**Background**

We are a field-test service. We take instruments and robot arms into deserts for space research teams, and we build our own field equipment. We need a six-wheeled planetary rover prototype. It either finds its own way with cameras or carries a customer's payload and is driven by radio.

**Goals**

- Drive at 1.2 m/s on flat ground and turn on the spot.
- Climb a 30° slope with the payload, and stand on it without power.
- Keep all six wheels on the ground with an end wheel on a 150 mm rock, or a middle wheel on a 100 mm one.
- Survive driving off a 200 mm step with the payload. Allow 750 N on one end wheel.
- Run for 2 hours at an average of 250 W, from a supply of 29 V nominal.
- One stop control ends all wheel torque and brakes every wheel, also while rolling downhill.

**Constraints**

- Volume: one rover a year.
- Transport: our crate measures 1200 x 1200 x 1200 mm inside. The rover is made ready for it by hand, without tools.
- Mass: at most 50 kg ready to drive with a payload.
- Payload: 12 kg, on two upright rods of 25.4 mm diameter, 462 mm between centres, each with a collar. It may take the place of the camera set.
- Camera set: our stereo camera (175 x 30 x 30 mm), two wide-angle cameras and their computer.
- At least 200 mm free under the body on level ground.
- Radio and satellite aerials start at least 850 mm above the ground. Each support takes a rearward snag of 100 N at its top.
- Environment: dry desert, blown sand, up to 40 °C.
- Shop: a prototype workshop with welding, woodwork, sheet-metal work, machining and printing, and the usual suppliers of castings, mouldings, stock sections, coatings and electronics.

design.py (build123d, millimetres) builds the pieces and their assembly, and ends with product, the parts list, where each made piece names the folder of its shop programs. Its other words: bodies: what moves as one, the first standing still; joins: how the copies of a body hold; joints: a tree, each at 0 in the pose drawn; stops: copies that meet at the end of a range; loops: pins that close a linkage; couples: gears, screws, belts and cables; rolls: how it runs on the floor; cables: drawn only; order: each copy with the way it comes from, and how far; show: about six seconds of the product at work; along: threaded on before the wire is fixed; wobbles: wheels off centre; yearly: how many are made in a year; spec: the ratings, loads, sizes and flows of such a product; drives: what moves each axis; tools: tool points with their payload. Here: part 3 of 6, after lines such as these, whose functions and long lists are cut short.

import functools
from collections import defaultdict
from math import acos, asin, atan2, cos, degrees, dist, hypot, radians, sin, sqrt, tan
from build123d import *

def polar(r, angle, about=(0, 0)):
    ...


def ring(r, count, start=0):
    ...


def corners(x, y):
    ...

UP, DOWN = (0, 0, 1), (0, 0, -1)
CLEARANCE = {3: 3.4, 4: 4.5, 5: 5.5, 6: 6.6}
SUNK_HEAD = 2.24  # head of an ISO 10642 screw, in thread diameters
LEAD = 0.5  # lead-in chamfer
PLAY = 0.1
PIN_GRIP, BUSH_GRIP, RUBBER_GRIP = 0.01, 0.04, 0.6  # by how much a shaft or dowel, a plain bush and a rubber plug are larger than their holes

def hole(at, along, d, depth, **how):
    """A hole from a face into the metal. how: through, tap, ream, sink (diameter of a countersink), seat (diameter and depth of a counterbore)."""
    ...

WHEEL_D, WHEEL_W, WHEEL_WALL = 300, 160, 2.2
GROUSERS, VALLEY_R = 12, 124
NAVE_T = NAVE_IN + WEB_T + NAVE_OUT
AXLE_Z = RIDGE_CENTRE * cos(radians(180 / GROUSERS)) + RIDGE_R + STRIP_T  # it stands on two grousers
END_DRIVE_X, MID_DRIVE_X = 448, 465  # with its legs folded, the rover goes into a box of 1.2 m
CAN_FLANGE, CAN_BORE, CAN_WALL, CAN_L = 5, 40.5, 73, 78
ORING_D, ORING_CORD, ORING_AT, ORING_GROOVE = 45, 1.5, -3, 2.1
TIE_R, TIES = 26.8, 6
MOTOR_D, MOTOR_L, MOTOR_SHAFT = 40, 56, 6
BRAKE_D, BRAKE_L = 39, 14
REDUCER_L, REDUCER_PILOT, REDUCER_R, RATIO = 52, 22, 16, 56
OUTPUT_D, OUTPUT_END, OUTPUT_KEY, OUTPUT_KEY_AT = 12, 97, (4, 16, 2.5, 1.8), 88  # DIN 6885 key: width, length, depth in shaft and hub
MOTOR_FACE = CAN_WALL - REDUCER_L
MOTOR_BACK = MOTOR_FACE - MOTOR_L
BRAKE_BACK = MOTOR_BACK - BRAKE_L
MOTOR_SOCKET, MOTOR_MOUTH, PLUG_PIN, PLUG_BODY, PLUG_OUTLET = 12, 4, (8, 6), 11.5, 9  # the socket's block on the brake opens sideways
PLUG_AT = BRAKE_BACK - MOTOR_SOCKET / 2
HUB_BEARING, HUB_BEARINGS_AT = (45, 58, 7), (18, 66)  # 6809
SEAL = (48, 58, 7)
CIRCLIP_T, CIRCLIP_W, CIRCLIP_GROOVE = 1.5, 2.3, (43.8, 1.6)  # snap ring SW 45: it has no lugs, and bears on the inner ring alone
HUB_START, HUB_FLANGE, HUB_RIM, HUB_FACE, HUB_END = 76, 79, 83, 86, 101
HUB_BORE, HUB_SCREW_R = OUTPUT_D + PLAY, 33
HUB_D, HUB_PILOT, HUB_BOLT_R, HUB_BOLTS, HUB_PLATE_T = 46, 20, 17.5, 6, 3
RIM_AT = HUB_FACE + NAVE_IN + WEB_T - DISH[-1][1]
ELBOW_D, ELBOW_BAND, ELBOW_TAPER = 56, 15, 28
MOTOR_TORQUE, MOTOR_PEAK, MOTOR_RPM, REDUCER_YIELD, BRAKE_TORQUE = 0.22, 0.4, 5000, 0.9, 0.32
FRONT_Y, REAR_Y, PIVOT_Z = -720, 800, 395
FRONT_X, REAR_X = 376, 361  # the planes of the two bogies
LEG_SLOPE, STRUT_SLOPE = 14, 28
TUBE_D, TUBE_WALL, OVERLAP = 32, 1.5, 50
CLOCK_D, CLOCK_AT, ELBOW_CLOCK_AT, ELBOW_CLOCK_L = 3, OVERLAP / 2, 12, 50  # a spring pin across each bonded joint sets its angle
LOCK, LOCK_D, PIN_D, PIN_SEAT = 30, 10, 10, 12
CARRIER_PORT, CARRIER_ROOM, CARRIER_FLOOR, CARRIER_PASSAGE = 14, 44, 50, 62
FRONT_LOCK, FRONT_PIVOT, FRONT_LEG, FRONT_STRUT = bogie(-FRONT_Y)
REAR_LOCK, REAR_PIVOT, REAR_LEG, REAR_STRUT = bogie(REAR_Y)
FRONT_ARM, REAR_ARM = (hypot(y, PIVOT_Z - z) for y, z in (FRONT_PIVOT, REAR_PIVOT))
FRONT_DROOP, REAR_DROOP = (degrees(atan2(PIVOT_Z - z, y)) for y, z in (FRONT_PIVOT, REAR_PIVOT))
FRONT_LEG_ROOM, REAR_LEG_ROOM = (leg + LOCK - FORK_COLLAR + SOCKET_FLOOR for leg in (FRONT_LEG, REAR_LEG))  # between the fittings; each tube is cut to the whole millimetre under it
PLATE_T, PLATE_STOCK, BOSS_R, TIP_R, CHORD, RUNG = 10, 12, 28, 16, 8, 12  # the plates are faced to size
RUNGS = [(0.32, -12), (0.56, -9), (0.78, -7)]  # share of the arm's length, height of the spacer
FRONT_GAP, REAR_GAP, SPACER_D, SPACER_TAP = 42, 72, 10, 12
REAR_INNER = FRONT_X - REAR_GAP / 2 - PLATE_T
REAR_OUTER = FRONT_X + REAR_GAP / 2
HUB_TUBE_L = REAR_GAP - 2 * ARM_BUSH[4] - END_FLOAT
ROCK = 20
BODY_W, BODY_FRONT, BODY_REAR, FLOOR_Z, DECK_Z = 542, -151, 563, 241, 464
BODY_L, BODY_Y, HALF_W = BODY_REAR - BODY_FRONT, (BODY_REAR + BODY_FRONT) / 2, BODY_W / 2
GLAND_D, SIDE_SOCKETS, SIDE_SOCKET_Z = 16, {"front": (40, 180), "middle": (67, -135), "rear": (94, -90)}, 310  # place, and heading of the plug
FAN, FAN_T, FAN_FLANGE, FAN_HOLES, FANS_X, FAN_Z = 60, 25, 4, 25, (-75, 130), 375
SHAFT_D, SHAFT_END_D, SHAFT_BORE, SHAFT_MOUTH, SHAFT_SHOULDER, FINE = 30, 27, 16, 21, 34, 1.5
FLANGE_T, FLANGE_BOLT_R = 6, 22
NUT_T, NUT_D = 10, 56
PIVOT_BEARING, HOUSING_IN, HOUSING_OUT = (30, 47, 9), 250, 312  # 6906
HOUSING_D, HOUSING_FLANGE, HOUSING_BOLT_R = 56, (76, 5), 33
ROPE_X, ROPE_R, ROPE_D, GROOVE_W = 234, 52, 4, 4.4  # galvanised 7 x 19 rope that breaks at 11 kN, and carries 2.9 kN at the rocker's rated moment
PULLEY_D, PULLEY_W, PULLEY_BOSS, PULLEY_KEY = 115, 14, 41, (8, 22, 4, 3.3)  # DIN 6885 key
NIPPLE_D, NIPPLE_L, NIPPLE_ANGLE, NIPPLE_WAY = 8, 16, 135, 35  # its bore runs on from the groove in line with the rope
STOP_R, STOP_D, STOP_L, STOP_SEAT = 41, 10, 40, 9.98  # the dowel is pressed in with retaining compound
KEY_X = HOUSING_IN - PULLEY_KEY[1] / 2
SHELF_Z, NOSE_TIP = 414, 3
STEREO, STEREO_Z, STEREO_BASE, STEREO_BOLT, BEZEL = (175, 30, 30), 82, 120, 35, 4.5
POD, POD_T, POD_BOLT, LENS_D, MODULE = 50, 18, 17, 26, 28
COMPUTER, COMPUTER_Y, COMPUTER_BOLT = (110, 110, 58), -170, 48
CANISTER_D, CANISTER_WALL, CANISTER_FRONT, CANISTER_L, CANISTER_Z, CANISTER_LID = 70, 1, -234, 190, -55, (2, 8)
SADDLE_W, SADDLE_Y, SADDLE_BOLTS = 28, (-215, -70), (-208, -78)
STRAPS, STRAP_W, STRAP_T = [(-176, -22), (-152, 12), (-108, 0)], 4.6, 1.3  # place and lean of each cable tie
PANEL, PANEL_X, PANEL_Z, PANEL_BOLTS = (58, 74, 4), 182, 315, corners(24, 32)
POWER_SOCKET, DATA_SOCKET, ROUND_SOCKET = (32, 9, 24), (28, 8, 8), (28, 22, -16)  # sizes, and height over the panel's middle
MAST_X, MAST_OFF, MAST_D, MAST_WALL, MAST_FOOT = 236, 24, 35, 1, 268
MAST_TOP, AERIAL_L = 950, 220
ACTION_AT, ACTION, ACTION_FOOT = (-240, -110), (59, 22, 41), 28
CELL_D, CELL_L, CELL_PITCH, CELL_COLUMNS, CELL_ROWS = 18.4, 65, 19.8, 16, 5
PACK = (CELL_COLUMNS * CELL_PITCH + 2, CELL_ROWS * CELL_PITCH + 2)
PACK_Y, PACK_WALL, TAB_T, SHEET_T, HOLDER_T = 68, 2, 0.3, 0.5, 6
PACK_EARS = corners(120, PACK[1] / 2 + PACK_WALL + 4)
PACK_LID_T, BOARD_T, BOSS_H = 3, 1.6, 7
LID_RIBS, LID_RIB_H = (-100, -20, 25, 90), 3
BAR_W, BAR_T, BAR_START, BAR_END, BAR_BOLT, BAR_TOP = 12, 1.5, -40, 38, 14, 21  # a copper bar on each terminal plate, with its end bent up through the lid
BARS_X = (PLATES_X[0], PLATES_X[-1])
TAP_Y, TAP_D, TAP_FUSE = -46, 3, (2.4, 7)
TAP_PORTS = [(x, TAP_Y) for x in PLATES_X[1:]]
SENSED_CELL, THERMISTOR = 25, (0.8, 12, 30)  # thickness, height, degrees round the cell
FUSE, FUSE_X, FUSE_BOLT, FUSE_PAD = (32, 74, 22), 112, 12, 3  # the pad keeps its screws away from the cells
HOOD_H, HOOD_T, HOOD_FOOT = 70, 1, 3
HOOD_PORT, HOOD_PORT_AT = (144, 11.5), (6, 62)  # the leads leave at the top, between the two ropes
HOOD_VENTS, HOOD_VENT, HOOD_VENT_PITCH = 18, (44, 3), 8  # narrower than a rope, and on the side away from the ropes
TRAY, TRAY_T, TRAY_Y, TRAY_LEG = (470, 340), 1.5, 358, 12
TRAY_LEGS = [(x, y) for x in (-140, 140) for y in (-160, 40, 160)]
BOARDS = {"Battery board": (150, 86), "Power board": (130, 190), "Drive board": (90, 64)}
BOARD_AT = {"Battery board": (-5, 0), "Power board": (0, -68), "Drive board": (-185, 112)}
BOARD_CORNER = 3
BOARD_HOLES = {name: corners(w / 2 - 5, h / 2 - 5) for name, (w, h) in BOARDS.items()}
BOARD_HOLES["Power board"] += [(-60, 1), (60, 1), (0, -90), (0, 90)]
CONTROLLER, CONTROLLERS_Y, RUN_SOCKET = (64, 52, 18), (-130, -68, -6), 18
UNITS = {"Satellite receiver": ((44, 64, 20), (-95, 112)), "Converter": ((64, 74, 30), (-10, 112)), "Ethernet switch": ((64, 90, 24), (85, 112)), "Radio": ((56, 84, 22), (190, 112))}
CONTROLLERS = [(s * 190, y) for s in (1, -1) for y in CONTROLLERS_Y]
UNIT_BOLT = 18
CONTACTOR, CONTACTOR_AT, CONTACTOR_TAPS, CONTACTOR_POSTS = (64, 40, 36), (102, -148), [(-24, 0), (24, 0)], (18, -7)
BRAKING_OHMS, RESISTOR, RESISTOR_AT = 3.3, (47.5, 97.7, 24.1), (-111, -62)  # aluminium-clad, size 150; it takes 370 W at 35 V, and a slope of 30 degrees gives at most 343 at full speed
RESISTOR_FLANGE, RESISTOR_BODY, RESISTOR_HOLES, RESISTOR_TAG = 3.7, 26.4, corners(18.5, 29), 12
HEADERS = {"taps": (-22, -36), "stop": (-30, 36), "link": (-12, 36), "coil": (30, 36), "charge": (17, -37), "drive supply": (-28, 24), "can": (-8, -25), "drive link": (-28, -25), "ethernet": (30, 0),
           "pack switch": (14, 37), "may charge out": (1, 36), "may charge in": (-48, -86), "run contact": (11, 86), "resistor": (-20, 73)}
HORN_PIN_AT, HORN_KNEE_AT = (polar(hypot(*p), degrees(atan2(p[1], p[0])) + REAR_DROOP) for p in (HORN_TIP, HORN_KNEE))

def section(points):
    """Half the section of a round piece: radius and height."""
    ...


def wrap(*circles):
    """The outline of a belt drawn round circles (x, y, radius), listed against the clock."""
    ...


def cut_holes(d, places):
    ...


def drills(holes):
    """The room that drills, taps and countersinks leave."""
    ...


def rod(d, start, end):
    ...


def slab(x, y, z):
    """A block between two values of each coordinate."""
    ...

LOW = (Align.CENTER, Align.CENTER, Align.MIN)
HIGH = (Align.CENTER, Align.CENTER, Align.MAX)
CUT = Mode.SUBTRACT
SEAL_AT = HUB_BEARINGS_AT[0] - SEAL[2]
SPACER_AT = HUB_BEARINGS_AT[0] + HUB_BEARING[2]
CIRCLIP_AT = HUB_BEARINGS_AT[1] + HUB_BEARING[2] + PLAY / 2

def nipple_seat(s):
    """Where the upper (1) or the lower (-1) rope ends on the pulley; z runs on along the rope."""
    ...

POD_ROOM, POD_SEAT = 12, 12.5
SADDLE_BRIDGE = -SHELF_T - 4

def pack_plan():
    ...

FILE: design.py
def make_battery_lid():
    bosses = [(BOARD_AT["Battery board"][0] + x, y) for x, y in BOARD_HOLES["Battery board"]]
    with BuildPart() as lid:
        extrude(pack_plan(), PACK_LID_T)
        with Locations((0, 1 - PACK[1] / 2), (0, PACK[1] / 2 - 1)):
            Box(PACK[0] - 4, 3, PACK_LID_T + BOSS_H, align=LOW)
        with Locations(*((x, 0) for x in LID_RIBS)):
            Box(3, PACK[1], PACK_LID_T + LID_RIB_H, align=LOW)
        with Locations(*bosses):
            Cylinder(4, PACK_LID_T + BOSS_H, align=LOW)
        extrude(Plane.XY.offset(PACK_LID_T) * cut_holes(4, bosses), BOSS_H, mode=CUT)
        extrude(cut_holes(CLEARANCE[4], PACK_EARS), PACK_LID_T, mode=CUT)
        for x in BARS_X:  # room for a bus bar, and behind its end a block that holds the nut
            bar, nut, bolt, top = (x - BAR_W / 2 - 0.3, x + BAR_W / 2 + 0.3), (x - NUTS[5][0] / 2 - 0.2, x + NUTS[5][0] / 2 + 0.2), BAR_BOLT - SHEET_T, BAR_TOP - SHEET_T
            add(slab((x - 8, x + 8), (BAR_END, PACK[1] / 2), (0, top)))
            add(slab(bar, (BAR_START - 1, BAR_END), (0, BAR_T - SHEET_T + 0.3)), mode=CUT)
            add(slab(bar, (BAR_END - 2 * BAR_T - 0.3, BAR_END + 0.2), (0, top)), mode=CUT)
            add(slab(nut, (BAR_END, BAR_END + NUTS[5][1] + 0.3), (bolt - 4.8, top)), mode=CUT)
            add(rod(CLEARANCE[5], (x, BAR_END, bolt), (x, BAR_END + 8, bolt)), mode=CUT)
        extrude(cut_holes(TAP_D, TAP_PORTS), PACK_LID_T, mode=CUT)
        with BuildSketch():
            with Locations((FUSE_X, 0)):
                RectangleRounded(*FUSE[:2], 4)
        extrude(amount=PACK_LID_T + FUSE_PAD)
        extrude(cut_holes(9.4, [(FUSE_X, s * FUSE_BOLT) for s in (-1, 1)]), FUSE_PAD, mode=CUT)
        add(drills([hole((FUSE_X, s * FUSE_BOLT, FUSE_PAD), UP, CLEARANCE[4], PACK_LID_T, through=True, sink=9.4) for s in (-1, 1)]), mode=CUT)
    return lid.part


def make_battery_hood():
    """Shuts in both poles, the fuse and the battery board before the pack leaves the bench; the lid's screws hold it."""
    length, width = (side + 2 * PACK_WALL for side in PACK)
    with BuildPart() as hood:
        with BuildSketch():
            RectangleRounded(length, width, 4)
        extrude(amount=HOOD_H)
        extrude(pack_plan(), HOOD_FOOT)
        with BuildSketch():
            RectangleRounded(length - 2 * HOOD_T, width - 2 * HOOD_T, 4 - HOOD_T)
        extrude(amount=HOOD_H - HOOD_T, mode=CUT)
        extrude(cut_holes(CLEARANCE[4], PACK_EARS), HOOD_FOOT, mode=CUT)
        with BuildSketch(Plane.XZ):
            with Locations(HOOD_PORT_AT):
                SlotOverall(*HOOD_PORT)
        extrude(amount=-width, mode=CUT)
        with BuildSketch(Plane.XZ):
            with Locations((BOARD_AT["Battery board"][0], HOOD_H / 2)):
                with GridLocations(HOOD_VENT_PITCH, 1, HOOD_VENTS, 1):
                    SlotOverall(*HOOD_VENT, rotation=90)
        extrude(amount=width, mode=CUT)
    return hood.part


TRAY_WINDOWS = [(BOARD_AT["Power board"], (96, 150)), (BOARD_AT["Drive board"], (60, 36)), ((110, -54), (68, 132)),
                ((-64, 112), (38, 70)), ((48, 112), (46, 70)), ((138, 108), (76, 62)), *(((s * 195, 50), (56, 36)) for s in (-1, 1))]
RESISTOR_BOLTS = [(RESISTOR_AT[0] + x, RESISTOR_AT[1] + y) for x, y in RESISTOR_HOLES]
TRAY_STANDOFFS = [(BOARD_AT[name][0] + x, BOARD_AT[name][1] + y) for name in ("Power board", "Drive board") for x, y in BOARD_HOLES[name]]
TRAY_BOLTS = [(x, y + s * UNIT_BOLT) for x, y in (*CONTROLLERS, *(at for _, at in UNITS.values())) for s in (-1, 1)]
TRAY_BOLTS += [(CONTACTOR_AT[0] + x, CONTACTOR_AT[1] + y) for x, y in CONTACTOR_TAPS]

def make_electronics_tray():
    """It is also the braking resistor's heat sink."""
    with BuildPart() as tray:
        with BuildSketch():
            RectangleRounded(*TRAY, 8)
            add(cut_holes(CLEARANCE[4], TRAY_LEGS + RESISTOR_BOLTS), mode=CUT)
            add(cut_holes(CLEARANCE[3], TRAY_BOLTS), mode=CUT)
            add(cut_holes(4.2, TRAY_STANDOFFS), mode=CUT)
            for at, size in TRAY_WINDOWS:
                with Locations(at):
                    RectangleRounded(*size, 8, mode=CUT)
        extrude(amount=TRAY_T)
    return tray.part


def board(name, pegs=()):
    with BuildPart() as part:
        with BuildSketch():
            RectangleRounded(*BOARDS[name], BOARD_CORNER)
            add(cut_holes(3.2, [*BOARD_HOLES[name], *pegs]), mode=CUT)
        extrude(amount=BOARD_T)
    return part.part


def make_battery_board():
    return board("Battery board")


def make_power_board():
    return board("Power board")


def make_drive_board():
    x, y = HEADERS["ethernet"]
    return board("Drive board", [(x + 3.6, y + s * 5.7) for s in (-1, 1)])  # the pegs of the RJ45 socket


# ================================================================ bought parts
CAP_HEADS = {3: (5.5, 3, 2.5), 4: (7, 4, 3), 5: (8.5, 5, 4)}  # diameter, height, key
BUTTON_HEADS = {3: (5.7, 1.65, 2), 4: (7.6, 2.2, 2.5), 5: (9.5, 2.75, 3), 6: (10.5, 3.3, 4)}
PAN_HEADS = {2.9: (5.5, 2.4, 2), 3.5: (6.6, 2.9, 2.5)}
NUTS = {3: (5.5, 2.4), 4: (7, 3.2), 5: (8, 4.7), 8: (13, 6.8)}
LOCK_NUTS = {4: 5, 5: 6.2, 8: 9.2}


def hexagon(across, level=0):
    with BuildSketch(Plane.XY.offset(level)) as sketch:
        RegularPolygon(across / 2, 6, major_radius=False)
    return sketch.sketch


def screw(d, length, head, top, key):
    with BuildPart() as part:
        revolve(section([(0, -length), (d / 2, -length, 0.1 * d), *head, (0, top)]), Axis.Z)
        extrude(hexagon(key, top), -0.35 * d, mode=CUT)
    return part.part


def make_cap_screw(d, length):
    head, high, key = CAP_HEADS[d]
    return screw(d, length, [(d / 2, 0), (head / 2, 0), (head / 2, high, 0.08 * d)], high, key)


def make_button_screw(d, length):
    head, high, key = BUTTON_HEADS[d]
    return screw(d, length, [(d / 2, 0), (head / 2, 0), (head / 2, 0.15 * high), (0.43 * head, 0.55 * high), (0.26 * head, high)], high, key)


def make_sunk_screw(d, length):
    r = SUNK_HEAD * d / 2
    return screw(d, length, [(d / 2, d / 2 - r), (r, 0)], 0, BUTTON_HEADS[d][2])


def make_tapping_screw(d, length):
    head, high, key = PAN_HEADS[d]
    return screw(d, length, [(d / 2, 0), (head / 2, 0), (head / 2, high, 0.3 * d)], high, key)


def make_shoulder_screw(d, length):
    thread, tail, head, high, key = 8, 13, 16, 7, 5
    return screw(thread, tail, [(thread / 2, 0), (d / 2 - 0.01, 0, 0.2), (d / 2 - 0.01, length), (head / 2, length), (head / 2, length + high, 0.6)], length + high, key)


def hex_nut(bore, across, high):
    with BuildPart() as nut:
        extrude(hexagon(across), high)
        Cylinder(bore / 2, high, align=LOW, mode=CUT)
    return nut.part


def make_nut(d):
    return hex_nut(d, *NUTS[d])


def make_lock_nut(d):
    across, high = NUTS[d]
    with BuildPart() as nut:
        add(make_nut(d))
        revolve(section([(d / 2, high), (0.47 * across, high), (0.47 * across, LOCK_NUTS[d], 0.07 * across), (d / 2, LOCK_NUTS[d])]), Axis.Z)
    return nut.part


def make_set_screw():
    """M4 x 10; it stands on its brass tip."""
    with BuildPart() as part:
        revolve(section([(0, 0), (0.95, 0), (0.95, 0.9), (2, 0.9, 0.4), (2, 10, 0.4), (0, 10)]), Axis.Z)
        extrude(hexagon(2, 10), -2.5, mode=CUT)
    return part.part


def make_collar(bore, outside, start, end):
    """Washers, inserts, standoffs, plain bushes and bearing rings."""
    with BuildPart() as part:
        revolve(section([(bore / 2, start), (outside / 2, start), (outside / 2, end), (bore / 2, end)]), Axis.Z)
    return part.part


def make_inner_ring(bearing):
    return make_collar(bearing[0], bearing[0] + 0.32 * (bearing[1] - bearing[0]), 0, bearing[2])


def make_outer_ring(bearing):
    return make_collar(bearing[0] + 0.36 * (bearing[1] - bearing[0]), bearing[1], 0, bearing[2])


def make_flanged_bush(bush):
    bore, outside, length, flange, t = bush
    seat = (outside + BUSH_GRIP) / 2
    with BuildPart() as part:
        revolve(section([(bore / 2 + 0.02, t - length), (seat, t - length, 0.4), (seat, 0), (flange / 2, 0), (flange / 2, t), (bore / 2 + 0.02, t)]), Axis.Z)
    return part.part


def make_wrapped_bush():
    return make_collar(PIN_D + 0.04, PIN_SEAT + BUSH_GRIP, -6, 6)


def make_shaft_seal():
    r, rim_r, w = SEAL[0] / 2, SEAL[1] / 2 + 0.1, SEAL[2]
    with BuildPart() as seal:
        revolve(section([(r + 1.5, 0), (rim_r, 0, 0.5), (rim_r, w, 0.5), (rim_r - 1.6, w), (rim_r - 1.6, 2), (r + 2.2, 2), (r + 2.4, w - 0.4), (r + 1.6, w - 0.4), (r, 5), (r + 1.4, 2)]), Axis.Z)
    return seal.part


def make_o_ring():
    with BuildPart() as o_ring:
        Torus((ORING_D + ORING_CORD) / 2, ORING_CORD / 2)
    return o_ring.part


def make_circlip():
    """A pick under one of its slanted ends winds it out of the groove."""
    r, gap = CIRCLIP_GROOVE[0] / 2, 3
    with BuildPart() as clip:
        with BuildSketch():
            Circle(r + CIRCLIP_W)
            Circle(r, mode=CUT)
            with Locations((0, -r - CIRCLIP_W)):
                Trapezoid(gap + 4 * CIRCLIP_W, 2 * CIRCLIP_W, 45, rotation=180, align=(Align.CENTER, Align.MAX), mode=CUT)
        extrude(amount=CIRCLIP_T)
    return clip.part


def make_spring_pin(length):
    r, wall = CLOCK_D / 2 + PIN_GRIP, 0.6
    with BuildPart() as pin:
        revolve(section([(r - wall, -length / 2), (r, -length / 2, 0.3), (r, length / 2, 0.3), (r - wall, length / 2)]), Axis.Z)
        Box(0.36, CLOCK_D, length, align=(Align.CENTER, Align.MAX, Align.CENTER), mode=CUT)
    return pin.part


def make_key(key):
    with BuildPart() as part:
        with BuildSketch():
            SlotOverall(key[1], key[0])
        extrude(amount=key[2] + key[3] - 0.3)
    return part.part


def make_pin(d, start, end):
    with BuildPart() as pin:
        revolve(section([(0, start), (d / 2, start, d / 10), (d / 2, end, d / 10), (0, end)]), Axis.Z)
    return pin.part


def make_hub_plug():
    r = (HUB_BORE + RUBBER_GRIP) / 2
    with BuildPart() as plug:
        revolve(section([(0, -3.5), (r, -3.5, 0.6), (r, 0), (8.5, 0), (8.5, 1.2, 0.6), (0, 1.2)]), Axis.Z)
    return plug.part


CARRIER_PLUG_END = 38


def motor_plug_nose():
    """The contacts and the body of a keyed push-in plug, along z from the motor's axis."""
    r, depth = PLUG_PIN[0] / 2 + PIN_GRIP, PLUG_PIN[1]
    return [(0, MOTOR_MOUTH - depth), (r, MOTOR_MOUTH - depth, LEAD), (r, MOTOR_MOUTH), (PLUG_BODY / 2, MOTOR_MOUTH, LEAD)]


def make_elbow_plug():
    """Its cable leaves along -x. Its grip ends just under the cover, which keeps it in."""
    end = ELBOW_D / 2 - 0.8
    with BuildPart() as plug:
        revolve(section([*motor_plug_nose(), (PLUG_BODY / 2, end, 1), (0, end)]), Axis.Z)
        add(rod(MOTOR_CABLE + 1.5, (0, 0, PLUG_OUTLET), (-MOTOR_SOCKET / 2, 0, PLUG_OUTLET)))
    return plug.part


def make_carrier_plug():
    """Its moulded boot seals the port."""
    boot, start, end = (CARRIER_PORT + RUBBER_GRIP) / 2, CAN_BORE / 2 + 1, ELBOW_D / 2 + 2
    with BuildPart() as plug:
        revolve(section([*motor_plug_nose(), (PLUG_BODY / 2, start), (boot, start, 0.6), (boot, end), (MOTOR_CABLE / 2 + 1, CARRIER_PLUG_END), (0, CARRIER_PLUG_END)]), Axis.Z)
    return plug.part


def make_ring_pin(d):
    """The ring hangs along x; the detent ball is left out"""
    grip, tip, shoulder = 40, d / 2 + 4.5, 6
    with BuildPart() as pin:
        revolve(section([(0, -grip - tip), (d / 2, -grip - tip, 1), (d / 2, 0), (shoulder, 0), (shoulder, 2.5), (3.5, 2.5), (3.5, 11.5, 1), (0, 11.5)]), Axis.Z)
        with Locations((11.6, 0, 8.6)):
            Torus(11.6, 0.9)
    return pin.part


def make_motor_stator():
    shaft = MOTOR_SHAFT / 2 + 0.03
    with BuildPart() as motor:
        revolve(section([(shaft, MOTOR_BACK), (MOTOR_D / 2, MOTOR_BACK, LEAD), (MOTOR_D / 2, MOTOR_FACE, LEAD), (shaft, MOTOR_FACE),
                         (shaft, MOTOR_FACE - 5), (11.5, MOTOR_FACE - 5), (11.5, MOTOR_BACK + 7), (shaft, MOTOR_BACK + 7)]), Axis.Z)
    return motor.part


def make_motor_brake():
    """Springs shut it on the rotor's shaft whenever its coil has no current. The block behind it is the socket of the whole unit, and opens towards -x."""
    shaft, half = MOTOR_SHAFT / 2 + 0.03, MOTOR_SOCKET / 2
    with BuildPart() as brake:
        revolve(section([(0, BRAKE_BACK), (BRAKE_D / 2, BRAKE_BACK, 1), (BRAKE_D / 2, MOTOR_BACK), (shaft, MOTOR_BACK), (shaft, BRAKE_BACK + 2), (0, BRAKE_BACK + 2)]), Axis.Z)
        add(slab((-MOTOR_MOUTH, half), (-half, half), (BRAKE_BACK, BRAKE_BACK - MOTOR_SOCKET)))
        add(rod(PLUG_PIN[0], (-MOTOR_MOUTH, 0, PLUG_AT), (PLUG_PIN[1] - MOTOR_MOUTH + LEAD, 0, PLUG_AT)), mode=CUT)
    return brake.part


def make_motor_rotor():
    """Magnets, shaft and sun pinion."""
    r = MOTOR_SHAFT / 2
    with BuildPart() as rotor:
        revolve(section([(0, BRAKE_BACK + 2.2), (r, BRAKE_BACK + 2.2), (r, MOTOR_BACK + 7.2), (11, MOTOR_BACK + 7.2), (11, MOTOR_FACE - 5.2), (r, MOTOR_FACE - 5.2), (r, MOTOR_FACE + 3),
                         (4, MOTOR_FACE + 3), (4, MOTOR_FACE + 14), (0, MOTOR_FACE + 14)]), Axis.Z)
    return rotor.part


GEAR_ROOM, REDUCER_TAP = (17, CAN_WALL - 14), 8


def make_reducer_housing():
    with BuildPart() as housing:
        revolve(section([(GEAR_ROOM[0], MOTOR_FACE), (MOTOR_D / 2, MOTOR_FACE, LEAD), (MOTOR_D / 2, CAN_WALL, LEAD), (REDUCER_PILOT / 2 - 0.02, CAN_WALL), (REDUCER_PILOT / 2 - 0.02, CAN_WALL + 2, 0.3),
                         (OUTPUT_D / 2 + 0.03, CAN_WALL + 2), (OUTPUT_D / 2 + 0.03, GEAR_ROOM[1]), GEAR_ROOM]), Axis.Z)
        add([rod(4, (*p, CAN_WALL), (*p, CAN_WALL - REDUCER_TAP)) for p in ring(REDUCER_R, 4)], mode=CUT)
    return housing.part


def make_reducer_output():
    """Both planet carriers and the keyed shaft."""
    r, back, front = GEAR_ROOM[0] - 0.5, MOTOR_FACE + 2, GEAR_ROOM[1] - 0.2
    with BuildPart() as output:
        revolve(section([(4.3, back), (r, back), (r, back + 13), (8, back + 13), (8, back + 16), (r, back + 16), (r, front), (OUTPUT_D / 2 - 0.01, front), (OUTPUT_D / 2 - 0.01, OUTPUT_END, LEAD), (0, OUTPUT_END),
                         (0, MOTOR_FACE + 14.3), (4.3, MOTOR_FACE + 14.3)]), Axis.Z)
        with BuildSketch(Plane.YZ.offset(OUTPUT_D / 2 - OUTPUT_KEY[2])):
            with Locations((0, OUTPUT_KEY_AT)):
                SlotOverall(OUTPUT_KEY[1], OUTPUT_KEY[0], rotation=90)
        extrude(amount=OUTPUT_KEY[0], mode=CUT)
    return output.part


TURNBUCKLE_L, STUD_AT, STUD_THREAD, STUD_L, STUD_BORE = 80, 18, 45, 92, 35  # a stud's tip lies STUD_AT from the middle
GLAND_OUT, GLAND_IN = 23, 9


def make_turnbuckle():
    """Tapped M6, right-handed at one end and left-handed at the other; a tommy bar turns it."""
    end = TURNBUCKLE_L / 2
    with BuildPart() as part:
        revolve(section([(3, -end), (4.5, -end), (5.5, -10), (5.5, 10), (4.5, end), (3, end)]), Axis.Z)
        add(rod(4, (-6, 0, 0), (6, 0, 0)), mode=CUT)
    return part.part


def make_rope_stud():
    """Swaged onto the rope."""
    with BuildPart() as stud:
        revolve(section([(0, 0), (3, 0, 0.6), (3, STUD_THREAD), (3.75, STUD_THREAD), (3.75, STUD_L, 0.6), (ROPE_D / 2, STUD_L), (ROPE_D / 2, STUD_L - STUD_BORE), (0, STUD_L - STUD_BORE)]), Axis.Z)
        extrude(hexagon(8, STUD_THREAD), 7)
    return stud.part


COUPLING_D, COUPLING, WALL_PLUG_L, ANGLED_PLUG = 14, (4, 11), 38, (24, 26)  # the angled plug: its cable's level over the wall, and its reach to the side


def make_wall_socket():
    with BuildPart() as socket:
        revolve(section([(0, -GLAND_IN), (GLAND_D / 2, -GLAND_IN, LEAD), (GLAND_D / 2, 0), (COUPLING_D / 2, 0), (COUPLING_D / 2, COUPLING[1], LEAD), (0, COUPLING[1])]), Axis.Z)
        extrude(hexagon(19), COUPLING[0] - 0.5)
    return socket.part


def coupling_ring(end):
    """Screws onto a wall socket, and ends in a shell of 15."""
    start, floor = COUPLING
    return [(0, floor), (COUPLING_D / 2, floor), (COUPLING_D / 2, start), (9.5, start, LEAD), (9.5, floor + 3, LEAD), (7.5, floor + 3), (7.5, end, 1.5), (0, end)]


def make_straight_plug():
    with BuildPart() as plug:
        revolve(section(coupling_ring(WALL_PLUG_L)), Axis.Z)
    return plug.part


def make_angled_plug():
    level, reach = ANGLED_PLUG
    with BuildPart() as plug:
        revolve(section(coupling_ring(level + 8.5)), Axis.Z)
        add(rod(13, (0, 0, level), (reach, 0, level)))
    return plug.part


def make_socket_cap():
    with BuildPart() as cap:
        revolve(section(coupling_ring(COUPLING[1] + 6)), Axis.Z)
    return cap.part


LUG_T, LUG_L, LUG_TUBE = 2, 20.5, 6.8


def make_lug():
    """Its tube points along x."""
    with BuildPart() as lug:
        with BuildSketch():
            add(wrap((0, 0, 5.5), (LUG_L - 7, 0, LUG_TUBE / 2 - 1)))
            Circle(5.3 / 2, mode=CUT)
        extrude(amount=LUG_T)
        add(rod(LUG_TUBE, (LUG_L - 10, 0, LUG_TUBE / 2), (LUG_L, 0, LUG_TUBE / 2)))
    return lug.part


def make_gland():
    with BuildPart() as gland:
        revolve(section([(0, -GLAND_IN), (GLAND_D / 2, -GLAND_IN, LEAD), (GLAND_D / 2, 0), (9.5, 0), (9.5, 1), (8, 1), (8, 9), (9.4, 9), (9.4, GLAND_OUT, 3.5), (0, GLAND_OUT)]), Axis.Z)
        extrude(hexagon(19, 1), 4.5)
        extrude(hexagon(19, 9), 7)
        Cylinder(3.6, 2 * GLAND_OUT, mode=CUT)
    return gland.part


def make_cell():
    with BuildPart() as cell:
        revolve(section([(0, 0), (CELL_D / 2, 0, 0.4), (CELL_D / 2, CELL_L - 1.2, 0.4), (3.3, CELL_L - 1.2), (3.3, CELL_L), (0, CELL_L)]), Axis.Z)
    return cell.part


def make_thermistor():
    """A film sensor that lies on the side of a cell."""
    t, high, wrapped = THERMISTOR
    with BuildPart() as pad:
        revolve(section([(CELL_D / 2, 0), (CELL_D / 2 + t, 0), (CELL_D / 2 + t, high), (CELL_D / 2, high)]), Axis.Z, wrapped)
    return pad.part


SOCKET_H, UNIT_TAP = 7, 6


def unit(size, taps, sockets, thread=3):
    """A cased unit with tapped holes underneath and keyed sockets (x, y, width, depth) on top."""
    with BuildPart() as case:
        with BuildSketch():
            RectangleRounded(size[0], size[1], 4)
        extrude(amount=size[2])
        for x, y, w, d in sockets:
            with Locations((x, y, size[2])):
                Box(w, d, SOCKET_H, align=LOW)
        add([rod(thread, (*p, 0), (*p, UNIT_TAP)) for p in taps], mode=CUT)
    return case.part


UNIT_TAPS = [(0, -UNIT_BOLT), (0, UNIT_BOLT)]
COMPUTER_TAPS = [(-COMPUTER_BOLT, 0), (COMPUTER_BOLT, 0)]
FUSE_TAPS, FUSE_POST = [(0, -FUSE_BOLT), (0, FUSE_BOLT)], 28


def make_motor_controller():
    return unit(CONTROLLER, UNIT_TAPS, [(-20, 0, 10, 18), (-20, RUN_SOCKET, 7, 8), (0, 0, 7, 30), (20, 0, 14, 22)])


def make_tray_unit(name):
    (w, d, _), _ = UNITS[name]
    return unit(UNITS[name][0], UNIT_TAPS, [(0, s * (d / 2 - 12), w - 8, 14) for s in (-1, 1)])


def make_computer():
    return unit(COMPUTER, COMPUTER_TAPS, [(0, -30, 90, 14), (20, 5, 16, 16), (-30, 5, 12, 12)], 4)


def make_fuse_holder():
    return unit(FUSE, FUSE_TAPS, [(0, s * FUSE_POST, 12, 12) for s in (-1, 1)], 4)


def make_contactor():
    x, y = CONTACTOR_POSTS
    return unit(CONTACTOR, CONTACTOR_TAPS, [(-x, y, 12, 12), (0, y, 8, 8), (x, y, 12, 12)])


def make_braking_resistor():
    width, length, high = RESISTOR
    with BuildPart() as resistor:
        Box(RESISTOR_BODY, length, high, align=LOW)
        chamfer(resistor.edges().filter_by(Axis.Y).group_by(Axis.Z)[-1], 4)
        Box(width, length, RESISTOR_FLANGE, align=LOW)
        extrude(cut_holes(CLEARANCE[4], RESISTOR_HOLES), RESISTOR_FLANGE, mode=CUT)
        add(rod(5, (0, -length / 2 - RESISTOR_TAG, high / 2), (0, length / 2 + RESISTOR_TAG, high / 2)))  # its two tags in their sleeves
    return resistor.part


def make_fan_frame():
    with BuildPart() as frame:
        with BuildSketch():
            RectangleRounded(FAN, FAN, 4)
            Circle(FAN / 2 - 1.5, mode=CUT)
            add(cut_holes(4.3, corners(FAN_HOLES, FAN_HOLES)), mode=CUT)
        extrude(amount=FAN_T)
        with BuildSketch(Plane.XY.offset(FAN_FLANGE)):
            Circle(FAN)
            Circle(FAN / 2 - 0.1, mode=CUT)
        extrude(amount=FAN_T - 2 * FAN_FLANGE, mode=CUT)
        with BuildSketch():
            Circle(15.5)
            with PolarLocations(21, 3):
                Rectangle(16, 3)
        extrude(amount=3)
        Cylinder(1.5, 18, align=LOW)
    return frame.part


def make_fan_rotor():
    with BuildPart() as rotor:
        revolve(section([(1.55, 3.2), (15.5, 3.2), (15.5, FAN_T - 1, 1.5), (0, FAN_T - 1), (0, 18.2), (1.55, 18.2)]), Axis.Z)
        with PolarLocations(20.5, 7):
            with Locations(Location((0, 0, 13), (-40, 0, 0))):
                Box(13, 1, 20)
    return rotor.part


def make_stereo_camera():
    """Looks along z."""
    with BuildPart() as camera:
        with BuildSketch():
            SlotOverall(*STEREO[:2])
        extrude(amount=STEREO[2])
        with BuildSketch(Plane.XY.offset(STEREO[2])):
            SlotOverall(STEREO[0] - 5, STEREO[1] - 5)
        extrude(amount=-1, mode=CUT)
        with Locations((-STEREO_BASE / 2, 0, STEREO[2] - 1), (STEREO_BASE / 2, 0, STEREO[2] - 1)):
            Cylinder(10, 1.5, align=HIGH, mode=CUT)
            Cylinder(6, 2, align=Align.CENTER)
            Cylinder(6, 2, align=HIGH)
        add([rod(3, (x, 0, 0), (x, 0, UNIT_TAP)) for x in (-STEREO_BOLT, STEREO_BOLT)], mode=CUT)
    return camera.part


def make_wide_camera():
    r = LENS_D / 2
    with BuildPart() as camera:
        Box(MODULE, MODULE, POD_ROOM, align=LOW)
        revolve(section([(0, POD_ROOM), (r, POD_ROOM), (r, POD_T + 3, 1), (r - 3, POD_T + 3), (0, POD_T + 3)]), Axis.Z)
        with BuildSketch(Plane.XZ):
            with BuildLine():
                ThreePointArc((r - 3, POD_T + 3), (5.5, POD_T + 6), (0, POD_T + 7.2))
                Polyline((0, POD_T + 7.2), (0, POD_T + 3), (r - 3, POD_T + 3))
            make_face()
        revolve(axis=Axis.Z)
    return camera.part


def make_action_camera():
    w, d, h = ACTION
    with BuildPart() as camera:
        with Locations((0, 0, ACTION_FOOT)):
            Box(w, d, h, align=LOW)
        fillet(camera.edges().filter_by(Axis.Y), 4)
        with BuildSketch(Plane.XZ.offset(d / 2)):
            with Locations((-17, ACTION_FOOT + 26)):
                Rectangle(13, 18)
        extrude(amount=-0.6, mode=CUT)
    return camera.part


def make_action_lens():
    with BuildPart() as lens:
        with BuildSketch(Plane.XZ.offset(ACTION[1] / 2)):
            with Locations((14, ACTION_FOOT + 27)):
                RectangleRounded(24, 24, 6)
        extrude(amount=3)
        add(rod(19, (14, -ACTION[1] / 2, ACTION_FOOT + 27), (14, -ACTION[1] / 2 - 8, ACTION_FOOT + 27)))
    return lens.part


def make_action_mount():
    with BuildPart() as mount:
        with BuildSketch():
            RectangleRounded(32, 42, 8)
        extrude(amount=7)
        Box(16, 15, ACTION_FOOT, align=LOW)
        add(rod(12, (-12, 0, 20), (24, 0, 20)))
    return mount.part


def make_block_socket(socket, poles):
    w, h, _ = socket
    with BuildPart() as block:
        add(slab((-w / 2, w / 2), (-h / 2, h / 2), (-14, PANEL[2])))
        add(slab((-w / 2 - 1, w / 2 + 1), (-h / 2 - 1, h / 2 + 1), (PANEL[2], PANEL[2] + 7)))
        with Locations((0, 0, PANEL[2] + 7)):
            with GridLocations(w / poles, 1, poles, 1):
                Box(w / poles - 2, h - 3, 5, align=HIGH, mode=CUT)
    return block.part


ROUND_OUT = 34


def make_round_socket():
    r, thread = ROUND_SOCKET[0] / 2, ROUND_SOCKET[1] / 2
    with BuildPart() as socket:
        revolve(section([(0, -14), (thread, -14, LEAD), (thread, PANEL[2]), (r + 2, PANEL[2]), (r + 2, 10, 1), (r, 10), (r, 20), (r + 1.5, 20), (r + 1.5, ROUND_OUT, 1), (0, ROUND_OUT)]), Axis.Z)
    return socket.part


def make_round_insert():
    with BuildPart() as insert:
        revolve(section([(0, ROUND_OUT), (12, ROUND_OUT), (12, ROUND_OUT + 5, 1.5), (0, ROUND_OUT + 5)]), Axis.Z)
        extrude(Plane.XY.offset(ROUND_OUT + 2) * cut_holes(2.5, ring(6, 4)), 3, mode=CUT)
    return insert.part


CAP_EYE = 17


def make_dust_cap():
    with BuildPart() as cap:
        revolve(section([(0, 0), (15, 0, 1), (15, 9, 0.6), (12.5, 9), (12.5, 2), (0, 2)]), Axis.Z)
        with Locations((0, CAP_EYE - 1)):
            Cylinder(3.5, 2, align=LOW)
        with Locations((0, CAP_EYE)):
            Cylinder(0.8, 2, align=LOW, mode=CUT)
    return cap.part


STOP_COLLAR, STOP_RISE, STOP_TRAVEL, STOP_DEEP = 14, 36, 4, 13


def make_stop_body():
    with BuildPart() as body:
        revolve(section([(0, -STOP_DEEP), (11, -STOP_DEEP, LEAD), (11, 0), (17, 0), (17, STOP_COLLAR, 1), (8.05, STOP_COLLAR), (8.05, 3), (0, 3)]), Axis.Z)
    return body.part


def make_stop_head():
    under = STOP_COLLAR + STOP_TRAVEL
    with BuildPart() as head:
        revolve(section([(0, 3 + STOP_TRAVEL), (8, 3 + STOP_TRAVEL), (8, under), (18, under), (18, under + 7), (20, under + 8), (20, STOP_RISE, 2.5), (0, STOP_RISE)]), Axis.Z)
    return head.part


def make_stop_contacts():
    with BuildPart() as contacts:
        add(slab((-10, 10), (-15, 15), (-STOP_DEEP, -47)))
    return contacts.part


SWITCH_BARREL, SWITCH_DEEP, SWITCH_BEZEL, SWITCH_KNOB, SWITCH_TURN = 15, 33, 3, (12, 4, 10), 45  # the knob: diameter, width and height of its grip; degrees from on to off, and to start


def make_switch_body():
    r, bore = GLAND_D / 2, (SWITCH_KNOB[0] + PLAY) / 2
    with BuildPart() as body:
        revolve(section([(0, -SWITCH_DEEP), (r - 1, -SWITCH_DEEP, LEAD), (r - 1, -SWITCH_BARREL), (r, -SWITCH_BARREL, LEAD), (r, 0), (r + 1.5, 0), (r + 1.5, SWITCH_BEZEL, LEAD), (bore, SWITCH_BEZEL), (bore, -SWITCH_BEZEL), (0, -SWITCH_BEZEL)]), Axis.Z)
    return body.part


def make_switch_knob():
    d, width, high = SWITCH_KNOB
    with BuildPart() as knob:
        Cylinder(d / 2, 2 * SWITCH_BEZEL)
        with BuildSketch():
            SlotOverall(d - 1, width, rotation=90)
        extrude(amount=SWITCH_BEZEL + high)
    return knob.part


def make_mast_plug():
    """Its three ribs are drawn as they lie in the tube, which has pressed them back."""
    rib = MAST_D / 2 - MAST_WALL + 0.02
    core = rib - 1.5
    ribs = [p for z in (2, 6, 10) for p in ((core, z), (rib, z), (rib, z + 1), (core, z + 2))]
    with BuildPart() as plug:
        revolve(section([(0, -3), (MAST_D / 2, -3, 1), (MAST_D / 2, 0), (core, 0), *ribs, (core - 2, 12), (core - 2, 0), (0, 0)]), Axis.Z)
    return plug.part


AERIAL_STUD = 14


def make_aerial():
    with BuildPart() as aerial:
        revolve(section([(0, -AERIAL_STUD), (4, -AERIAL_STUD, LEAD), (4, 0), (12, 0), (12, 40, 2), (8, 40), (7, AERIAL_L, 3), (0, AERIAL_L)]), Axis.Z)
    return aerial.part


def make_satellite_aerial():
    with BuildPart() as aerial:
        revolve(section([(0, -AERIAL_STUD), (4, -AERIAL_STUD, LEAD), (4, 0), (12, 0), (12, 24), (36, 28), (36, 48, 10), (0, 48)]), Axis.Z)
    return aerial.part


def make_canister_tie(lean):
    """Round the canister, which lies along z, and over the saddle's bridge."""
    r, top = CANISTER_D / 2, SADDLE_BRIDGE - CANISTER_Z
    loop = lambda t: wrap((0, 0, r + t), (SADDLE_W / 2, top, t), (-SADDLE_W / 2, top, t))
    with BuildPart() as tie:
        extrude(loop(STRAP_T), r, dir=UP, both=True)
        extrude(loop(0.02), r, dir=UP, both=True, mode=CUT)
        with Locations(Location((0, top, 0), (lean, 0, 0))):
            Box(4 * r, 6 * r, STRAP_W, mode=Mode.INTERSECT)
        with Locations((0, -r - 0.5, -(r + top) * tan(radians(lean)))):
            Box(7, 5, 7, align=(Align.CENTER, Align.MAX, Align.CENTER))
    return tie.part


MOTOR_CABLE, CABLE_LIFT = 7, TUBE_D / 2 + 4


def make_strut_tie():
    loop = lambda t: wrap((0, 0, TUBE_D / 2 + t), (0, CABLE_LIFT, MOTOR_CABLE / 2 + 0.3 + t))
    with BuildPart() as tie:
        extrude(loop(1), 1.8, dir=UP, both=True)
        extrude(loop(0.02), 1.8, dir=UP, both=True, mode=CUT)
    return tie.part


# ================================================================ where each copy stands, and how it gets there
PLACES, BODIES = defaultdict(list), defaultdict(list)
ORDER, JOINS, JOINTS, STOPS, LOOPS, COUPLES, DRIVES, ROLLING, BRACES = [], [], [], [], [], [], [], [], []
SIDES = {1: "left", -1: "right"}
ACROSS = [1, 0, 0]
NOSE = Location((0, BODY_FRONT, SHELF_Z), (NOSE_TIP, 0, 0))
FLIP = Rot(180, 0, 0)


def put(piece, place, body="body"):
    PLACES[piece].append(place)
    BODIES[body].append(f"{piece}-{len(PLACES[piece])}")
    return BODIES[body][-1]


def spot(frame, *point):
    return [round(v, 3) for v in (frame * Pos(*point)).position]


def way(frame, *direction):
    return [round(v, 5) for v in (frame * Pos(*direction)).position - frame.position]


def frame_at(origin, z, x=None):
    return Plane(origin, x_dir=x, z_dir=z).location


def axial(side, x, y, z, heading=0):
    """z points outboard; x lies heading above the rearward direction."""
    return frame_at((side * x, y, z), (side, 0, 0), (0, *polar(1, heading)))


def upright(x, y, z, back, droop):
    """x points to the rear (back = 1) or the front and droops; y is up."""
    return frame_at((x, y, z), (back, 0, 0), (0, back * cos(radians(droop)), -sin(radians(droop))))


def fit(steps, copies, direction=UP, travel=30):
    steps.append({"put": [copies] if isinstance(copies, str) else list(copies), "from": list(direction), "travel": travel})
    return copies


def group(name, steps):
    ORDER.append({"group": name, "steps": steps})
    return "@" + name


def screws(steps, piece, places, body="body", travel=25):
    """Parallel screws, nuts or inserts, each of which comes in along its own z."""
    return fit(steps, [put(piece, p, body) for p in places], way(places[0], 0, 0, 1), travel)


def join(how, host, *copies):
    JOINS.extend([copy, host, how] for copy in copies)


def hinge(name, on, moves, at, axis=ACROSS, **more):
    JOINTS.append({"name": name, "type": "hinge", "on": on, "moves": moves, "at": list(at), "axis": list(axis), **more})


def bearing(steps, name, place, housing, outer_body, inner_body, direction):
    outer, inner = put(f"{name} outer ring", place, outer_body), put(f"{name} inner ring", place, inner_body)
    fit(steps, [outer, inner], direction, 30)
    join("press", housing, outer)


def wheel_frame(side, x, y):
    return axial(side, x, y, AXLE_Z, 180 / GROUSERS)


def build_drive(steps, side, name, link, x, y, heading):
    """Adds a drive to the steps of its elbow or carrier: the can with its gear motor, then the sleeve and the hub. Gives the copy with the motor's socket."""
    at, turning = axial(side, x, y, AXLE_Z, heading), wheel_frame(side, x, y)
    wheel, rotor, out, back = f"{name} wheel", f"{name} rotor", (side, 0, 0), (-side, 0, 0)
    own = []
    can = fit(own, put("Drive can", at, link))
    stator, magnets, housing, output = put("Motor stator", at, link), put("Motor rotor", at, rotor), put("Reducer housing", at, link), put("Reducer output", turning, wheel)
    brake = put("Motor brake", at * Rot(0, 0, 0 if y else 180), link)
    fit(own, [stator, brake, magnets, housing, output], back, 110)
    screws(own, "Sunk screw M4x12", [at * Pos(*p, CAN_L) for p in ring(REDUCER_R, 4)], link)
    fit(own, put("Can O-ring", at * Pos(0, 0, ORING_AT), link), back, 65)
    fit(steps, group(f"{name} can", own), out, 70)
    screws(steps, "Cap screw M3x12", [at * Pos(*p, CAN_FLANGE) for p in ring(TIE_R, TIES, 30)], link, 100)

    own = []
    shell = fit(own, put("Hub sleeve", turning, wheel))
    bearing(own, "Hub bearing", at * Pos(0, 0, HUB_BEARINGS_AT[0]), shell, wheel, link, back)
    fit(own, put("Hub spacer", at * Pos(0, 0, SPACER_AT), link), out, 60)
    bearing(own, "Hub bearing", at * Pos(0, 0, HUB_BEARINGS_AT[1]), shell, wheel, link, out)
    join("press", shell, fit(own, put("Hub seal", at * Pos(0, 0, SEAL_AT), wheel), back))
    fit(steps, group(f"{name} sleeve", own), out, 100)
    join("snap", can, fit(steps, put("Hub circlip", at * Pos(0, 0, CIRCLIP_AT), link), out))
    fit(steps, put("Output key", turning * frame_at((OUTPUT_D / 2 - OUTPUT_KEY[2], 0, OUTPUT_KEY_AT), (1, 0, 0), (0, 0, 1)), wheel), way(turning, 1, 0, 0), 35)
    fit(steps, put("Hub", turning, wheel), out)
    screws(steps, "Button screw M3x10", [turning * Pos(*p, HUB_RIM) for p in ring(HUB_SCREW_R, HUB_BOLTS, 30)], wheel)

    hinge(wheel, link, wheel, spot(at, 0, 0, HUB_FACE))
    hinge(rotor, link, rotor, spot(at, 0, 0, MOTOR_FACE))
    COUPLES.append({"follows": rotor, "drive": wheel, "ratio": RATIO, "between": [magnets, output], "unit": True})
    DRIVES.append({"joint": wheel, "by": [stator, magnets], "rated": round(MOTOR_TORQUE * RATIO * REDUCER_YIELD, 1), "peak": round(MOTOR_PEAK * RATIO * REDUCER_YIELD, 1), "speed": round(6 * MOTOR_RPM / RATIO), "brake": True})
    return brake


def clock(steps, piece, place, body, host):
    """Drives the pin of a bonded joint in before the adhesive sets."""
    join("press", host, *screws(steps, piece, [place], body, 55))


def build_wheel(side, name, x, y):
    at, body, steps = wheel_frame(side, x, y), f"{name} wheel", []
    shell = fit(steps, put("Wheel shell", at * Pos(0, 0, RIM_AT), body))
    strips = []
    for k in range(GROUSERS):
        place = at * Pos(0, 0, RIM_AT) * Rot(0, 0, k * 360 / GROUSERS)
        strips.append(fit(steps, put("Holed grouser" if y else "Plain grouser", place, body), way(place, 1, 0, 0), 25))
    join("glue", shell, *strips)
    fit(ORDER, group(body, steps), (side, 0, 0), WHEEL_W)
    fit(ORDER, put("Hub plate", at * Pos(0, 0, HUB_FACE + NAVE_T), body), (side, 0, 0), 50)
    screws(ORDER, "Button screw M4x20", [at * Pos(*p, HUB_FACE + NAVE_T + HUB_PLATE_T) for p in ring(HUB_BOLT_R, HUB_BOLTS)], body, 60)
    join("press", next(c for c in BODIES[body] if c.startswith("Hub-")), fit(ORDER, put("Hub plug", at * Pos(0, 0, HUB_END), body), (side, 0, 0), 50))
    ROLLING.append([body, *strips])

ENDS = {-1: ("front", FRONT_X, FRONT_Y, FRONT_LOCK, FRONT_PIVOT, FRONT_LEG_ROOM), 1: ("rear", REAR_X, REAR_Y, REAR_LOCK, REAR_PIVOT, REAR_LEG_ROOM)}


def fork_frame(side, back):
    _, x, _, _, pivot, _ = ENDS[back]
    return upright(side * x, back * pivot[0], pivot[1], back, LEG_SLOPE)


def strut_frame(side, back):
    _, x, _, lock, _, _ = ENDS[back]
    return upright(side * x, back * lock[0], lock[1], -back, STRUT_SLOPE)


def ring_nut(steps, place, body):
    screws(steps, "Ring nut", [place], body)
    screws(steps, "Set screw", [place * frame_at((0, -SHAFT_END_D / 2, NUT_T / 2), (0, -1, 0))], body, 18)


def middle_frame(side):
    return axial(side, MID_DRIVE_X, 0, AXLE_Z, 180 - STRUT_SLOPE)


def build_arms(side):
    """Both trusses on the pivot shaft. Gives the group and the copies that end the scissor's travel."""
    name, out, back = SIDES[side], (side, 0, 0), (-side, 0, 0)
    front, rear, at = f"{name} front arm", f"{name} rear arm", axial(side, 0, 0, PIVOT_Z)
    plate = lambda x, end, droop: upright(side * (x + PLATE_T / 2) - end * PLATE_T / 2, 0, PIVOT_Z, end, droop)
    seats = lambda end, droop, points: [spot(upright(0, 0, PIVOT_Z, end, droop), x, y, 0)[1:] for x, y in points]
    heads = lambda x, points, s: [frame_at((side * x, *p), (s * side, 0, 0)) for p in points]

    steps, inner, outer = [], FRONT_X - FRONT_GAP / 2, FRONT_X + FRONT_GAP / 2
    points = seats(-1, FRONT_DROOP, [(share * FRONT_ARM, y) for share, y in RUNGS])
    hub = fit(steps, put("Arm hub tube", at * Pos(0, 0, FRONT_X), front))
    front_plates = [fit(steps, put("Front arm plate", plate(inner - PLATE_T, -1, FRONT_DROOP), front), back)]
    fit(steps, [put("Front arm spacer", p, front) for p in heads(inner, points, 1)], out, 60)
    screws(steps, "Button screw M4x20", heads(inner - PLATE_T, points, -1), front)
    front_plates.append(fit(steps, put("Front arm plate", plate(outer, -1, FRONT_DROOP), front), out))
    screws(steps, "Button screw M4x20", heads(outer + PLATE_T, points, 1), front)
    join("press", hub, *front_plates, *(screws(steps, "Arm bush", heads(FRONT_X + s * HUB_TUBE_L / 2, [(0, PIVOT_Z)], s), front, 35)[0] for s in (-1, 1)))
    front_group = group(front, steps)

    steps = []
    points, horn = seats(1, REAR_DROOP, [(share * REAR_ARM, y) for share, y in RUNGS]), seats(1, REAR_DROOP, [HORN_PIN_AT])
    shaft = fit(steps, put("Pivot shaft", at, rear))
    fit(steps, put("Rear inner plate", plate(REAR_INNER, 1, REAR_DROOP), rear), out, 115)
    screws(steps, "Cap screw M5x14", [at * Pos(*p, REAR_INNER - FLANGE_T) * FLIP for p in ring(FLANGE_BOLT_R, 6, 30)], rear)
    fit(steps, front_group, out, 100)
    fit(steps, [put("Rear arm spacer", p, rear) for p in heads(REAR_INNER + PLATE_T, points, 1)], out, 90)
    horn_pin = fit(steps, put("Horn pin", heads(REAR_INNER + PLATE_T, horn, 1)[0], rear), out, 90)
    outer_plate = fit(steps, put("Rear outer plate", plate(REAR_OUTER, 1, REAR_DROOP), rear), out)
    for x, s in ((REAR_INNER, -1), (REAR_OUTER + PLATE_T, 1)):
        screws(steps, "Button screw M4x20", heads(x, points, s), rear)
        screws(steps, "Button screw M6x20", heads(x, horn, s), rear)
    ring_nut(steps, at * Pos(0, 0, REAR_OUTER + PLATE_T) * Rot(0, 0, 75), rear)
    return group(f"{name} arms", steps), front_plates[0], horn_pin, outer_plate


def build_pivot(side, frame_plate):
    name, out, back = SIDES[side], (side, 0, 0), (-side, 0, 0)
    rear, at, steps = f"{name} rear arm", axial(side, 0, 0, PIVOT_Z), []
    housing = fit(steps, put("Pivot housing", at))
    bearing(steps, "Pivot bearing", at * Pos(0, 0, HOUSING_IN), housing, "body", rear, back)
    fit(steps, put("Bearing sleeve", at * Pos(0, 0, HOUSING_IN + PIVOT_BEARING[2]), rear), out, 60)
    bearing(steps, "Pivot bearing", at * Pos(0, 0, HOUSING_OUT - PIVOT_BEARING[2]), housing, "body", rear, out)
    fit(ORDER, group(f"{name} housing", steps), out, 40)
    screws(ORDER, "Cap screw M4x16", [at * Pos(*p, HALF_W + HOUSING_FLANGE[1]) for p in ring(HOUSING_BOLT_R, 6, 30)])
    arms, *scissor = build_arms(side)
    fit(ORDER, arms, out, 110)
    fit(ORDER, put("Pulley key", at * frame_at((SHAFT_END_D / 2 - PULLEY_KEY[2], 0, KEY_X), (1, 0, 0), (0, 0, 1)), rear), (0, 1, 0), 20)
    steps, wheel = [], at * Pos(0, 0, ROPE_X)
    pulley = fit(steps, put("Rope pulley", wheel, rear))
    dowel = fit(steps, put("Stop dowel", wheel * Pos(STOP_R, 0, -PULLEY_W / 2), rear), out)
    join("press", pulley, dowel)
    for s in (-1, 1):
        screws(steps, "Rope nipple", [wheel * nipple_seat(s)], rear, NIPPLE_WAY)
    fit(ORDER, group(f"{name} pulley", steps), back, 60)
    ring_nut(ORDER, at * Pos(0, 0, ROPE_X - PULLEY_W / 2) * FLIP * Rot(0, 0, 90 - 90 * side), rear)
    hinge(f"{name} rocker", "body", rear, spot(at, 0, 0, HALF_W), range=[-ROCK, ROCK], holds_by="load")
    STOPS.extend({"joint": f"{name} rocker", "at": s * ROCK, "between": [dowel, frame_plate]} for s in (-1, 1))
    return scissor
